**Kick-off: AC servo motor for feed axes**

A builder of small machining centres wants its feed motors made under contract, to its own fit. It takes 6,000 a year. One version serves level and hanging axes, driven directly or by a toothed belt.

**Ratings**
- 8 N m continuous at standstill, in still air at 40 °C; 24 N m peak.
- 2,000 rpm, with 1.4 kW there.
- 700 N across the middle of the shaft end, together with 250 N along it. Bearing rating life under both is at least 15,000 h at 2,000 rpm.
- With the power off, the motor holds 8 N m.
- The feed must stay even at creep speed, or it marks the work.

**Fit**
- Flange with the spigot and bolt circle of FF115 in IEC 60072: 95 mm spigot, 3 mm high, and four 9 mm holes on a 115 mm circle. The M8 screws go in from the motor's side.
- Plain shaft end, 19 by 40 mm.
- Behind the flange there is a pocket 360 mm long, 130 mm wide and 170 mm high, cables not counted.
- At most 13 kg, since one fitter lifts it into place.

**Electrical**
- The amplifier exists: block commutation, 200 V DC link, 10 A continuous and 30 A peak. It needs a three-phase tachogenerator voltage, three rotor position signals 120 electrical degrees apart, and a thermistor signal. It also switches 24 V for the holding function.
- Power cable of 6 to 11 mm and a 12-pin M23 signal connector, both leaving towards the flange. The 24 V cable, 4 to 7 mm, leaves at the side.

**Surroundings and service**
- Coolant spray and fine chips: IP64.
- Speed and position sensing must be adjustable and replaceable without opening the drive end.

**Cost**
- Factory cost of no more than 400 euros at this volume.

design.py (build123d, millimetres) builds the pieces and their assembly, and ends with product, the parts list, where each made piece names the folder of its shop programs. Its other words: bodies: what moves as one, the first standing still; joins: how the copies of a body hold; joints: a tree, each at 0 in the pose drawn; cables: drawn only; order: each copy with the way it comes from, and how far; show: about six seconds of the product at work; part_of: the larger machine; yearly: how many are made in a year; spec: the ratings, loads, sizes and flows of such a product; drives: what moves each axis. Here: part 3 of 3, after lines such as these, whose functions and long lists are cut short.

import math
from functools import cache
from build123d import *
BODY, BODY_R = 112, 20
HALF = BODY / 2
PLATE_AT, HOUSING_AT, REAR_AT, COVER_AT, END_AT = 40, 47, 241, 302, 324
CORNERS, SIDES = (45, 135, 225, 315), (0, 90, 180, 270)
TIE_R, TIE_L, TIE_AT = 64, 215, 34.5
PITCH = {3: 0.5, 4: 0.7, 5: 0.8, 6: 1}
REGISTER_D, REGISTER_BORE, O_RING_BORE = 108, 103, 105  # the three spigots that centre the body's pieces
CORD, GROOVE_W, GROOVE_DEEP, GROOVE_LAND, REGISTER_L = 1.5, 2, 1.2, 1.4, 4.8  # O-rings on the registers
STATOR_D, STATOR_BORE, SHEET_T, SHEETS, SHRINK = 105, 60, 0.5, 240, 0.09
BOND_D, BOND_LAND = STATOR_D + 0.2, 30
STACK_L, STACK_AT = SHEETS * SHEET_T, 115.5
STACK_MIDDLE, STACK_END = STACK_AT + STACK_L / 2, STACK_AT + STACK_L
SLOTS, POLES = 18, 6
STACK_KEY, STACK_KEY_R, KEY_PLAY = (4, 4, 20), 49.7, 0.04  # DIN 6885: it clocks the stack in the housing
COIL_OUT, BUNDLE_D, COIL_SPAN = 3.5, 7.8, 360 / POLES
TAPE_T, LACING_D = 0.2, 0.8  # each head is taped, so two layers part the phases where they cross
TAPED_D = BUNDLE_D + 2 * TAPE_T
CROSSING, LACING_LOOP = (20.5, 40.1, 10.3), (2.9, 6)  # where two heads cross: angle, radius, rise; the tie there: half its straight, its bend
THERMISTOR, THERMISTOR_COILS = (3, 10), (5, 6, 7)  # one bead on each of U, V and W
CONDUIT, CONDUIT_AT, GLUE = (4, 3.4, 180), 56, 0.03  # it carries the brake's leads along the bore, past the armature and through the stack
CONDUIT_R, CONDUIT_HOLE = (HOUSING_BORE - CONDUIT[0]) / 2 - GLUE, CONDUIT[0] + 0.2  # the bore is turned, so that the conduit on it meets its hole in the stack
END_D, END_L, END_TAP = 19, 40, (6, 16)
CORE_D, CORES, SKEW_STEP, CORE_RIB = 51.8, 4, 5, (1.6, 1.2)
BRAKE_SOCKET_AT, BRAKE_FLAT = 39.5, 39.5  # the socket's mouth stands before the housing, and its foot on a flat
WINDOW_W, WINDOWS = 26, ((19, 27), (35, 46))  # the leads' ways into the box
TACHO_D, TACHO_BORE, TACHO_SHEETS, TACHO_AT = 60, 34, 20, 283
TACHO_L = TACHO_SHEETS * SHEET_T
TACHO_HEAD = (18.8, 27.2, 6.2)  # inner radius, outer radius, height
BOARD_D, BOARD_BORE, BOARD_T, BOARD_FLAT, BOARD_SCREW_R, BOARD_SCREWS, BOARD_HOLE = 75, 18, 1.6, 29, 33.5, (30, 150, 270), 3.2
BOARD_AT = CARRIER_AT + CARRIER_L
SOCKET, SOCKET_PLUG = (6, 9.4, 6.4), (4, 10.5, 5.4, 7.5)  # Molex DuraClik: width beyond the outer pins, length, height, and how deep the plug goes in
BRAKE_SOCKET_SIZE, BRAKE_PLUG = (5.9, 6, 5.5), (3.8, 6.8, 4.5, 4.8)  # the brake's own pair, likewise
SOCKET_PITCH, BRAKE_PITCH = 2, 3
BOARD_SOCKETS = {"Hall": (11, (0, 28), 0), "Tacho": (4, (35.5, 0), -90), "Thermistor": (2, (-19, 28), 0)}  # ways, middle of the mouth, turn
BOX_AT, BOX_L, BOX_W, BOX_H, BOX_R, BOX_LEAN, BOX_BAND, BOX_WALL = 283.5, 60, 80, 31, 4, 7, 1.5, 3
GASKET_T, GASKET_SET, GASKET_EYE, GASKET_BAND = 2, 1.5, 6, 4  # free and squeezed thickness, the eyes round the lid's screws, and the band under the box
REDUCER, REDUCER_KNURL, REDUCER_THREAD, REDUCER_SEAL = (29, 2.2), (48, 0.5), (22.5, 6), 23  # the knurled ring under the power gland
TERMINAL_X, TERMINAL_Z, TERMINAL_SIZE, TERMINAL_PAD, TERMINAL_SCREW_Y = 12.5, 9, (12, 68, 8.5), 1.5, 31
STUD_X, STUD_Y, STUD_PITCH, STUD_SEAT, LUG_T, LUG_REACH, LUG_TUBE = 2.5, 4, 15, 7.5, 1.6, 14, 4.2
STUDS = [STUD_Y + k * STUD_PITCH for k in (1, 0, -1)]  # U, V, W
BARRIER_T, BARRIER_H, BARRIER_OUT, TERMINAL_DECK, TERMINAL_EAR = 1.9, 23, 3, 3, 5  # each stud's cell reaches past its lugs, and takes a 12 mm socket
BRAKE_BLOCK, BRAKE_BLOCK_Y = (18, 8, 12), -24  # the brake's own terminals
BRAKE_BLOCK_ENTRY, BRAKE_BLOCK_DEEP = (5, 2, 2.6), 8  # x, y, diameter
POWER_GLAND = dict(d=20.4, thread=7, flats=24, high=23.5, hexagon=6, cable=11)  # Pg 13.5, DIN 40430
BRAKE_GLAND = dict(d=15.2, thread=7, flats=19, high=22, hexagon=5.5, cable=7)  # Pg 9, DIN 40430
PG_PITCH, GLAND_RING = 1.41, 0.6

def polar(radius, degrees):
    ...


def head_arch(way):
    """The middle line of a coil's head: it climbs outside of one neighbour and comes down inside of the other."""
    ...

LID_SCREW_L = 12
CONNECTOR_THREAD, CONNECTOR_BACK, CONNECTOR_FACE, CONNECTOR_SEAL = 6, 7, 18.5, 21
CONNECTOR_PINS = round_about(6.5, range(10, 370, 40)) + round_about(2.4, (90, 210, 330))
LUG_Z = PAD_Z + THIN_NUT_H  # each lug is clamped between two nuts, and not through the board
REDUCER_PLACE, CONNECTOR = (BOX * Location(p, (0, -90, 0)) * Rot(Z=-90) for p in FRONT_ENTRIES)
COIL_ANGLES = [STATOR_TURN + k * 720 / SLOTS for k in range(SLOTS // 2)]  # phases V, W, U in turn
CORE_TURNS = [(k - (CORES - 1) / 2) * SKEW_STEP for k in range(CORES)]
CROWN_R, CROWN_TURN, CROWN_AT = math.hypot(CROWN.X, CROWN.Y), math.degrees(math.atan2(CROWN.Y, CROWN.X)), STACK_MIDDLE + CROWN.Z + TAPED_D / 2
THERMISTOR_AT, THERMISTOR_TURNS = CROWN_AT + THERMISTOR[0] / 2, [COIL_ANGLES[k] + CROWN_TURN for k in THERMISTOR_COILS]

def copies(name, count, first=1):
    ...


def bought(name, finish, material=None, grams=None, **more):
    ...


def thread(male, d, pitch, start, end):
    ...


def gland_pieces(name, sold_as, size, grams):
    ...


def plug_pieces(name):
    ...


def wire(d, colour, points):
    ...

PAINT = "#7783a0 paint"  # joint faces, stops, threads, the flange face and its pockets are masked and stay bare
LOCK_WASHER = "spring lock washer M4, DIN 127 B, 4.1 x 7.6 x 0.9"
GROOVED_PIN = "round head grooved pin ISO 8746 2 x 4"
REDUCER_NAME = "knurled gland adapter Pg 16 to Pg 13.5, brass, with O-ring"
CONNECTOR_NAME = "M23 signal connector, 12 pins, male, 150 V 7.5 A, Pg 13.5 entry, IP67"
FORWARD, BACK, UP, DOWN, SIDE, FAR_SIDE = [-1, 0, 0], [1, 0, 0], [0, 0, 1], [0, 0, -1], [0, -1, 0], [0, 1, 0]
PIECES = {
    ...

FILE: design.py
    "Stack key": bought("parallel key DIN6885 A 4 x 4 x 20, steel C45", "bright steel", "steel C45", 2.4),
    "Tacho key": bought("parallel key DIN6885 A 4 x 4 x 10, steel C45", "bright steel", "steel C45", 1.2),
    "O-ring": bought(f"ORING {O_RING_BORE}x{CORD}", "black rubber", "rubber FKM"),  # fitted with silicone grease
    "Sealing ring": bought("flat sealing ring DIN 7603 10 x 13.5 x 1, copper, for M10", "copper", "copper", 0.55),
    "Tie rod": bought(f"ROD M4x{TIE_L}", PAINT, "steel 8.8"),  # 1.8 kN each when cold
    "Tie nut": bought("ISO4032 M4", PAINT, "steel"),
    "Lock washer": bought(LOCK_WASHER, PAINT, "zinc steel", 0.19),
    "Cover screw": bought("ISO4762 M4x25", PAINT, "steel 8.8"),
    "Face screw": bought("ISO4762 M4x35", "zinc steel"),
    "Face ring": bought("copper sealing ring for M4, DIN 7603 A 4 x 8 x 1", "copper", "copper", 0.3),
    "Hub screw": bought("ISO4762 M5x12", "zinc steel"),
    "Hub washer": bought("large or penny washer ISO7093 M5, 15 x 1, zinc steel", "zinc steel", "mild steel", 1.2),
    "Carrier screw": bought("ISO4762 M4x10", "zinc steel"),
    "Carrier washer": bought("ISO7089 M4", "zinc steel"),
    "Board screw": bought("ISO4762 M3x8", "zinc steel"),
    "Box washer": bought(LOCK_WASHER, "zinc steel", "zinc steel", 0.19),
    "Box screw": bought("ISO4762 M4x12", "zinc steel"),
    "Terminal screw": bought("ISO4762 M3x10", "zinc steel"),
    "Terminal stud": bought("ISO4017 M4x16", "brass"),
    "Stud nut": bought("ISO4035 M4", "brass"),
    "Terminal nut": bought("ISO4032 M4", "brass"),
    "Brake terminals": bought("2-pole spring terminal block with screw foot, top entry, 0.14 to 1.5 mm2, 400 V 17 A", "grey plastic", "PA6", 3.5),
    "Terminal washer": bought(LOCK_WASHER, "zinc steel", "zinc steel", 0.19),
    "Cable lug": bought("bare ring terminal DIN 46234, 1.5 to 2.5 mm2, M4", "tin", "copper, tinned", 1.2),
    "Earth screw": bought("ISO4762 M4x8", "zinc steel"),
    "Earth lock washer": bought(LOCK_WASHER, "zinc steel", "zinc steel", 0.19),
    "Earth washer": bought("ISO7089 M4", "zinc steel"),
    "Lid screw": bought(f"slotted cheese head screw ISO 1207 M4 x {LID_SCREW_L}", PAINT, "steel", 1.8, threads=[thread(True, 4, PITCH[4], (0, 0, 0), (0, 0, -LID_SCREW_L))]),
    "Drive screw": bought(GROOVED_PIN, "zinc steel", "steel", 0.2),
    "Tacho pin": bought(GROOVED_PIN, "zinc steel", "steel", 0.2),
    **plug_pieces("Hall"), **plug_pieces("Tacho"), **plug_pieces("Thermistor"),
    "Reducer": bought(REDUCER_NAME, PAINT, "brass", 8, threads=[thread(True, REDUCER_THREAD[0], PG_PITCH, (0, 0, 0), (0, 0, -REDUCER_THREAD[1])),
                                                                thread(False, POWER_GLAND["d"], PG_PITCH, (0, 0, REDUCER[1]), (0, 0, -REDUCER_THREAD[1]))]),
    "Reducer seal": bought(REDUCER_NAME, "black rubber", "rubber NBR", 0.2),
    **gland_pieces("Power gland", "cable gland Pg 13.5, low dome, cable 6 to 11 mm, nylon, IP68", POWER_GLAND, 6.4),
    **gland_pieces("Brake gland", "cable gland Pg 9, low dome, cable 4 to 7 mm, nylon, IP68", BRAKE_GLAND, 3.6),
    "Connector base": bought(CONNECTOR_NAME, PAINT, "brass", 35, threads=[thread(True, POWER_GLAND["d"], PG_PITCH, (0, 0, 0), (0, 0, -CONNECTOR_THREAD))]),
    "Connector seal": bought(CONNECTOR_NAME, "black rubber", "rubber FKM", 0.2),
    "Connector shell": bought(CONNECTOR_NAME, "dark grey steel", "brass", 10),
    "Connector nut": bought(CONNECTOR_NAME, "nickel", "brass", 8),
    "Connector insert": bought(CONNECTOR_NAME, "black plastic", "PA6", 7),
    "Connector pin": bought(CONNECTOR_NAME, "gold", "brass", 0.05),
}

LAMINATIONS, TACHO_LAMINATIONS = copies("Stator lamination", SHEETS), copies("Tacho lamination", TACHO_SHEETS)
LINERS, WEDGES, COILS = copies("Slot liner", SLOTS), copies("Slot wedge", SLOTS), copies("Stator coil", len(COIL_ANGLES))
TAPES, BEADS = copies("Head tape", 2 * len(COILS)), copies("Thermistor", len(THERMISTOR_COILS))
TACHO_LINERS, TACHO_WEDGES, LAND_SHEETS = copies("Tacho liner", SLOTS), copies("Tacho wedge", SLOTS), round(BOND_LAND / SHEET_T)
CORE_COPIES, MAGNETS = copies("Rotor core", CORES), copies("Magnet", CORES * POLES)
ROTOR = ["Shaft-1", *copies("Balance ring", 2), *CORE_COPIES, *MAGNETS, "Bandage-1", "Front bearing inner-1", "Rear bearing inner-1", "Front circlip-1", "Rear circlip-1",
         "Brake armature-1", "Brake key-1", *copies("Brake shim", 2), "Brake circlip-1", "Tacho key-1", "Tacho hub-1", "Tacho magnet-1", "Position magnet-1", "Hub washer-1", "Hub screw-1"]

JOINS = [
    *[[a, b, "glue"] for stack in (LAMINATIONS, TACHO_LAMINATIONS) for a, b in zip(stack, stack[1:])],  # baked bonding varnish
    *[[sheet, "Housing-1", "press"] for sheet in LAMINATIONS[:LAND_SHEETS] + LAMINATIONS[-LAND_SHEETS:]],  # shrunk in against the housing's shoulder
    *[[sheet, "Housing-1", "glue"] for sheet in LAMINATIONS[LAND_SHEETS:-LAND_SHEETS]],  # one-part epoxy, 180 C, filled with alumina to carry the heat
    ["Stack key-1", LAMINATIONS[round(STACK_KEY[2] / 2 / SHEET_T)], "glue"],
    *[[liner, LAMINATIONS[0], "glue"] for liner in LINERS],  # impregnating resin
    *[[c, parts[(2 * k + side) % SLOTS], "glue"] for k, c in enumerate(COILS) for side in (1, -2) for parts in (LINERS, WEDGES)],
    *[[tape, COILS[k % len(COILS)], "glue"] for k, tape in enumerate(TAPES)],
    *[[bead, TAPES[k], "glue"] for bead, k in zip(BEADS, THERMISTOR_COILS)],  # laced down before the winding is impregnated
    ["Conduit-1", "Housing-1", "glue"],
    *[[part, "Shaft-1", "press"] for part in CORE_COPIES + copies("Balance ring", 2) + ["Front bearing inner-1", "Rear bearing inner-1", "Brake armature-1"]],
    ["Dowel-1", "Bearing retainer-1", "press"],
    *[[m, CORE_COPIES[k // POLES], "glue"] for k, m in enumerate(MAGNETS)],
    ["Bandage-1", MAGNETS[0], "glue"],
    ["Tacho magnet-1", "Tacho hub-1", "glue"], ["Position magnet-1", "Tacho hub-1", "glue"],  # a jig sets their poles, and the cores', to the keyway
    [TACHO_LAMINATIONS[-1], "Feedback carrier-1", "glue"], ["Tacho pin-1", "Feedback carrier-1", "press"],
    *[[liner, TACHO_LAMINATIONS[0], "glue"] for liner in TACHO_LINERS], *[["Tacho winding-1", part, "glue"] for part in TACHO_LINERS[:1] + TACHO_WEDGES],
    ["Shaft seal-1", "Front shield-1", "press"],
    *[[f"{name} socket-1", "Hall board-1", "solder"] for name in BOARD_SOCKETS],
    *[[f"{name} plug-1", f"{name} socket-1", "press"] for name in (*BOARD_SOCKETS, "Brake")],  # each plug has a latch
    ["Lid gasket-1", "Lid-1", "glue"],
    ["Label-1", "Housing-1", "glue"],
    *[[pin, "Housing-1", "press"] for pin in copies("Drive screw", 2)],
]


def put(names, way, travel):
    return {"put": [names] if isinstance(names, str) else names, "from": way, "travel": travel}


def stacked(sheets):
    return [{"put": sheets[:1]}] + [put(sheet, BACK, 2) for sheet in sheets[1:]]


def outward(degrees):
    return [0, *(round(v, 4) for v in polar(1, degrees))]


def gland_steps(name, way):
    return [put([f"{name} {part}-1" for part in ("body", "washer", "seal", "dome")], way, 15)]


ORDER = [
    {"put": ["Housing-1"]},
    {"group": "wound stack", "steps": [
        *stacked(LAMINATIONS), put("Stack key-1", DOWN, 8), put(LINERS, BACK, 135), *[{"put": [coil], "in_place": "wound"} for coil in COILS],
        put(WEDGES, BACK, 165), *[{"put": [tape], "in_place": "wound"} for tape in TAPES], put(BEADS, BACK, 10)]},
    put("@wound stack", BACK, 165), put("Conduit-1", FORWARD, 195),  # the conduit comes with the brake's leads in it
    # The rear is closed first, while there is no rotor to pull: the leads go out through the window in plain sight, and the rods go in one by one
    {"group": "rear shield", "steps": [{"put": ["Rear shield-1"]}, put("O-ring-2", FORWARD, 10)]},
    put("@rear shield", BACK, 35), put(copies("Tie rod", 4), FORWARD, 210),
    put("Wave washer-1", FORWARD, 230),  # the motor stands on its rear end from here on, so that the washer lies in its seat
    {"group": "retainer", "steps": [{"put": ["Bearing retainer-1"]}, put("Dowel-1", FORWARD, 20)]},
    {"group": "rotor", "steps": [
        {"put": ["Shaft-1"]},
        *[put(part, BACK, 200) for part in ["Balance ring-1", *CORE_COPIES, "Balance ring-2"]],
        *[put(MAGNETS[k * POLES + n], outward(a + n * 360 / POLES), 10) for k, a in enumerate(CORE_TURNS) for n in range(POLES)],
        {"put": ["Bandage-1"], "in_place": "wound"},
        put("Brake shim-1", FORWARD, 130), put("Brake key-1", UP, 10), put(["Brake body-1", "Brake armature-1", "Brake socket-1"], FORWARD, 130),
        put("Brake shim-2", FORWARD, 100), put("Brake circlip-1", FORWARD, 100),
        put("@retainer", FORWARD, 80),
        put(["Front bearing inner-1", "Front bearing outer-1"], FORWARD, 70), put("Front circlip-1", FORWARD, 55),
        put(["Rear bearing inner-1", "Rear bearing outer-1"], BACK, 50), put("Rear circlip-1", BACK, 35)]},
    put("@rotor", FORWARD, 270),  # held on the axis by its two centre threads, the rear one through the shield, until the front shield is on
    {"put": ["Brake plug-1"], "path": [[BRAKE_PLUG[3] + 0.4, 0, 0], [0, 0, 20]]},
    {"group": "front shield", "steps": [{"put": ["Front shield-1"]}, put("O-ring-1", BACK, 10)]},
    put("@front shield", FORWARD, 100), put(copies("Face ring", 4), FORWARD, 15), put(copies("Face screw", 4), FORWARD, 45),
    *[{"put": [f"{part}-{k + 1}"], "path": [[-9, 0, 0], [25 * v for v in outward(a)]]} for part in ("Lock washer", "Tie nut") for k, a in enumerate(CORNERS)],
    put("Shaft seal-1", FORWARD, 50),
    put("Tacho key-1", UP, 8),
    {"group": "tacho rotor", "steps": [{"put": ["Tacho hub-1"]}, put("Tacho magnet-1", FORWARD, 25), put("Position magnet-1", BACK, 10)]},
    put("@tacho rotor", BACK, 35), put("Hub washer-1", BACK, 10), put("Hub screw-1", BACK, 20),

    {"group": "tacho stack", "steps": [
        *stacked(TACHO_LAMINATIONS), put(TACHO_LINERS, BACK, 15), {"put": ["Tacho winding-1"], "in_place": "wound"}, put(TACHO_WEDGES, BACK, 20)]},
    {"group": "hall board", "steps": [{"put": ["Hall board-1"]}, put([f"{name} socket-1" for name in BOARD_SOCKETS], BACK, 10)]},
    {"group": "feedback", "steps": [{"put": ["Feedback carrier-1"]}, put("Tacho pin-1", UP, 10), put("@tacho stack", FORWARD, 30)]},
    put("@feedback", BACK, 40), put(copies("Carrier washer", 3), BACK, 35), put(copies("Carrier screw", 3), BACK, 45),
    put("@hall board", BACK, 10), put(copies("Board screw", 3), BACK, 15), put("Tacho plug-1", FAR_SIDE, 10),
    put("Sealing ring-1", SIDE, 10), put("Plug-1", SIDE, 15),
    put("Box gasket-1", UP, 10), put("Terminal box-1", UP, 10), put(copies("Box washer", 4), UP, 35), put(copies("Box screw", 4), UP, 45),
    put("Earth washer-1", UP, 30), put("Earth lock washer-1", UP, 30), put("Earth screw-1", UP, 35),
    # The connector is wired on the bench. Its leads end in the Hall plug, which is free and turns with it; then that goes down the rear window
    put(["Connector base-1", "Connector seal-1", "Connector shell-1", "Connector nut-1", "Connector insert-1", *copies("Connector pin", len(CONNECTOR_PINS))], FORWARD, 15),
    put(["Hall plug-1", "Thermistor plug-1"], UP, 10),
    {"group": "cover", "steps": [{"put": ["Rear cover-1"]}, put("O-ring-3", FORWARD, 10)]},
    put("@cover", BACK, 40), put(copies("Cover screw", 4), BACK, 35),
    {"group": "terminals", "steps": [{"put": ["Terminal board-1"]}, put(copies("Terminal stud", len(STUDS)), DOWN, 25), put(copies("Stud nut", len(STUDS)), UP, 20)]},
    put("@terminals", UP, 35), put("Brake terminals-1", UP, 30), put(copies("Terminal screw", 2), UP, 35),
    *[put(copies(part, len(STUDS), first), UP, 20) for part, first in (("Cable lug", 1), ("Terminal nut", 1), ("Terminal washer", 1), ("Terminal nut", len(STUDS) + 1))],
    put(["Reducer-1", "Reducer seal-1"], FORWARD, 15), *gland_steps("Power gland", FORWARD), *gland_steps("Brake gland", SIDE),
    {"group": "lid", "steps": [{"put": ["Lid-1"]}, put("Lid gasket-1", DOWN, 10)]},
    put("@lid", UP, 10), put(copies("Lid screw", 4), UP, 20),
    put("Rating plate-1", SIDE, 10), put(copies("Drive screw", 2), SIDE, 10), put("Label-1", UP, 10),
]


def spot(station, degrees, radius):
    y, z = polar(radius, degrees)
    return station, y, HALF + z


def on_head(coil, share):
    """A point on the rear face of a coil's head, as station, angle and radius."""
    p = head_arch(1) @ share
    return STACK_MIDDLE + p.Z + TAPED_D / 2, COIL_ANGLES[coil] + math.degrees(math.atan2(p.Y, p.X)), math.hypot(p.X, p.Y)


def lane(station, radius, start, end):
    """Points on an arc behind the rear heads."""
    steps, way = max(1, round(abs(end - start) / 25)), math.copysign(90, end - start)
    return [(spot(station, a, radius), outward(a + way)) for a in (start + (end - start) * k / steps for k in range(steps + 1))]


def link(start, end, radius):
    """A sleeved connection from head to head, running anticlockwise."""
    a0, a1 = start[1], start[1] + (end[1] - start[1]) % 360
    rise = min(24, 0.4 * (a1 - a0))
    over = lane(CROWN_AT + 1, radius, a0 + rise, a1 - rise)
    return wire(1.6, "yellow", [(spot(*start), outward(a0 + 90)), *over, (spot(*end), outward(a1 + 90))])


def tie(station, degrees, radius, slant, half, bend):
    """A turn of lacing cord in a plane through the axis; with no slant its length lies along the radius."""
    points = []
    for end, turn in ((1, -90), (1, 0), (1, 90), (-1, 90), (-1, 180), (-1, 270), (1, -90)):
        (r0, z0), (r1, z1), (dr, dz) = polar(end * half, slant), polar(bend, slant + turn), polar(1, slant + turn + 90)
        points.append((spot(station + z0 + z1, degrees, radius + r0 + r1), (dz, *polar(dr, degrees))))
    return {**wire(LACING_D, "white", points), "finish": "white polyester cord"}


FLOOR_Z = BODY + GASKET_SET
LUG_X, LUG_HEIGHT = BOX_AT + TERMINAL_X + STUD_X - LUG_REACH, FLOOR_Z + TERMINAL_Z + LUG_Z + LUG_TUBE / 2
RISER_X, SIGNAL_X = REAR_AT + sum(WINDOWS[0]) / 2, REAR_AT + WINDOWS[1][0] + 3
PLUG_X, PLUG_OUT = BOARD_AT + BOARD_T + 3, SOCKET_PLUG[1] - SOCKET_PLUG[3]
SIGNAL_Z = HALF + 40  # the signal leads pass over the carrier


def crown(coil, lift):
    return spot(CROWN_AT + lift, COIL_ANGLES[coil] + CROWN_TURN, CROWN_R)


def phase_lead(coil, way, y, stud, colour):
    x = RISER_X - 1
    return wire(2.4, colour, [(crown(coil, 0.5), way), ((x, y, BODY - 3), UP), ((x, y, FLOOR_Z + 5), UP), ((LUG_X - 1, STUDS[stud], LUG_HEIGHT), BACK), ((LUG_X + 5, STUDS[stud], LUG_HEIGHT), BACK)])


def brake_lead(side, colour):
    y, z, (pole, entry, _) = 0.75 * side, HALF + CONDUIT_R, BRAKE_BLOCK_ENTRY
    end_x, end_y, top = BOX_AT + TERMINAL_X + side * pole, BRAKE_BLOCK_Y + entry, FLOOR_Z + TERMINAL_Z + TERMINAL_DECK + BRAKE_BLOCK[2]
    over = top + 7 + side
    return wire(1.4, colour, [((BRAKE_SOCKET_AT + BRAKE_PLUG[1] - BRAKE_PLUG[3], side * BRAKE_PITCH / 2, HALF + BRAKE_FLAT + 3), BACK), ((CONDUIT_AT, y, z), BACK), ((RISER_X - 6, y, z), BACK),
                              ((RISER_X, y, z + 6), UP), ((RISER_X, y, over - 9), UP), ((RISER_X, y - 9, over), SIDE), ((RISER_X + 13, end_y, over), BACK),
                              ((end_x - 6, end_y, over), BACK), ((end_x, end_y, over - 6), DOWN), ((end_x, end_y, top - BRAKE_BLOCK_DEEP), DOWN)])


def bead_end(bead, side):
    """Where a lead leaves one of the thermistor's beads, as an angle."""
    return THERMISTOR_TURNS[bead] + side * math.degrees(THERMISTOR[1] / 2 / CROWN_R)


def thermistor_lead(side):
    """From one end of the chain of beads round to the front window, over the gasket, and down the rear window to its plug."""
    start, x, y, (_, (plug_y, mouth), _) = bead_end(1 + side, side), RISER_X + 2, side / 2 - 10.2, BOARD_SOCKETS["Thermistor"]
    end_y, inner = plug_y + side * SOCKET_PITCH / 2, lane(x, 31, start + 35 * side, 450 - 5 if side > 0 else 130)
    return wire(0.9, "blue", [(spot(THERMISTOR_AT, start, CROWN_R), outward(start + 90 * side)), *inner, ((x, y, HALF + 41), UP), ((x, y, FLOOR_Z), UP), ((x + 4, y, FLOOR_Z + 4), BACK),
                              ((SIGNAL_X - 4, y, FLOOR_Z + 4), BACK), ((SIGNAL_X, y, FLOOR_Z), DOWN), ((SIGNAL_X, y, SIGNAL_Z + 6), DOWN), ((SIGNAL_X + 6, y, SIGNAL_Z), BACK),
                              ((PLUG_X - 6, end_y, SIGNAL_Z), BACK), ((PLUG_X, end_y, SIGNAL_Z - 6), DOWN), ((PLUG_X, end_y, HALF + mouth + PLUG_OUT), DOWN)])


def signal_lead(way, pin, colour):
    """From one way of the Hall plug to one pin of the connector."""
    ways, (_, mouth), _ = BOARD_SOCKETS["Hall"]
    plug_y, y, (u, v, _) = ((ways - 1) / 2 - way) * SOCKET_PITCH, 3 - 1.1 * way, CONNECTOR_PINS[pin]
    back = tuple((CONNECTOR * Pos(u, v, -CONNECTOR_BACK)).position)
    return wire(1, colour, [((PLUG_X, plug_y, HALF + mouth + PLUG_OUT), UP), ((PLUG_X, plug_y, SIGNAL_Z - 6), UP), ((PLUG_X - 6, plug_y, SIGNAL_Z), FORWARD),
                            ((SIGNAL_X + 6, y, SIGNAL_Z), FORWARD), ((SIGNAL_X, y, SIGNAL_Z + 6), UP), ((SIGNAL_X, y, FLOOR_Z + 5), UP), (back, FORWARD)])


def tacho_lead(way, colour):
    """Out through the carrier's notch, and round the board's edge to the plug."""
    ways, (mouth, _), _ = BOARD_SOCKETS["Tacho"]
    z, x, y = HALF + ((ways - 1) / 2 - way) * SOCKET_PITCH, TACHO_AT + TACHO_L + 3.5, mouth + PLUG_OUT
    return wire(1.1, colour, [((x, TACHO_HEAD[1] - 0.5, z), FAR_SIDE), ((x, y, z), FAR_SIDE), (((x + PLUG_X) / 2, y + (PLUG_X - x) / 2, z), BACK), ((PLUG_X, y, z), SIDE)])


# Supplies, all from the amplifier in its cabinet, which fuses them and trips on the thermistor; its stop circuit blocks the motor's output and drops the brake's supply:
#   power: 200 V DC link, block commutated, 10 A at standstill and 30 A peak, by the Pg 13.5 gland to the three studs, then by 1.5 mm2 leads
#     to the first coil of U, V and W; three coils in series make a phase, and the last coils meet in the star point; earth to the screw in the box,
#     and on through the bare stops and their screws to the lid and the body
#   brake: 24 V, 0.7 A, by the Pg 9 gland to the brake's terminals, then by two 0.35 mm2 leads with ferrules through the conduit to the plug on the brake
#   signals: eleven pins of the connector, by eleven leads to the Hall plug; the twelfth pin takes the screen. The Hall board passes them on:
#     ways 1 to 4, the tachogenerator's three phases and star point (40 V), to the tacho's plug
#     ways 5 to 9, 15 V at 52 mA, ground and the three outputs, to its own sensors
#     ways 10 and 11, to the thermistor's plug and its three beads in series, one on the star end of each phase
SIGNALS = [(3, "brown"), (2, "green"), (4, "violet"), (9, "grey"), (5, "red"), (1, "black"), (10, "orange"), (0, "yellow"), (6, "white"), (8, "blue"), (7, "blue")]
CABLES = [
    phase_lead(8, outward(150), 9, 0, "red"), phase_lead(0, (0.4, 0.7, 0.6), 4.5, 1, "white"), phase_lead(1, outward(30), -4.5, 2, "blue"),
    *[link(on_head(k, 0.65), on_head((k + 3) % len(COILS), 0.4), radius) for first, radius in ((8, 34.6), (0, 36.6), (1, 44.2)) for k in (first, (first + 3) % len(COILS))],
    *[link(on_head(k, 0.35), on_head(k + 1, 0.35), 46) for k in THERMISTOR_COILS[:2]],
    brake_lead(1, "red"), brake_lead(-1, "black"),
    *[wire(0.9, "blue", lane(THERMISTOR_AT, CROWN_R, bead_end(k, 1), bead_end(k + 1, -1))) for k in range(len(BEADS) - 1)],
    thermistor_lead(1), thermistor_lead(-1),
    *[signal_lead(way, *signal) for way, signal in enumerate(SIGNALS)],
    *[tacho_lead(way, colour) for way, (_, colour) in enumerate(SIGNALS[:4])],
    *[tie(STACK_MIDDLE + end * (STACK_L / 2 + COIL_OUT + CROSSING[2]), a + end * CROSSING[0], CROSSING[1], 0, *LACING_LOOP) for end in (1, -1) for a in COIL_ANGLES],
    *[tie(CROWN_AT + (THERMISTOR[0] - TAPED_D) / 2, a, CROWN_R, 90, THERMISTOR[0] / 2, (TAPED_D + LACING_D) / 2) for a in THERMISTOR_TURNS],
]

product = {
    "name": "AC servo motor, 8 N m, 2000 rpm, with tachogenerator and holding brake",
    "yearly": 6000,
    "pieces": PIECES,
    "bodies": {"stator": ["Housing-1"], "rotor": ROTOR},
    "joins": JOINS,
    "joints": [{"name": "shaft", "type": "hinge", "on": "stator", "moves": "rotor", "at": [0, 0, HALF], "axis": [1, 0, 0]}],
    # 0.81 N m per ampere and 0.58 ohm a phase: 8 N m at 9.8 A and standstill, 24 N m at 30 A, 170 V induced at 2000 rpm, and 1.4 kW there.
    "drives": [{"joint": "shaft", "by": [LAMINATIONS[0], MAGNETS[0]], "rated": 8, "peak": 24, "speed": 12000, "brake": True}],
    "cables": CABLES,
    "order": ORDER,
    "show": [{"move": {"shaft": 360}, "seconds": 1.5}, {"move": {"shaft": 180}, "seconds": 1}, {"move": {"shaft": 1620}, "seconds": 2, "steady": True}, {"move": {"shaft": 0}, "seconds": 2}],
    "part_of": "feed axis of a machine tool",
    "spec": {
        "grams": 11290,
        "size": [END_L + END_AT, None, None], "ip": 64, "volts": 200, "watts": 1400,
        "mates": [["Front shield-1", "PCD 115"]],
        "loads": [{"on": "Shaft-1", "newtons": 700, "way": [0, 0, -1], "at": [-END_L / 2, 0, HALF]}, {"on": "Shaft-1", "newtons": 250, "way": [1, 0, 0], "at": [-END_L, 0, HALF]}],
    },
}
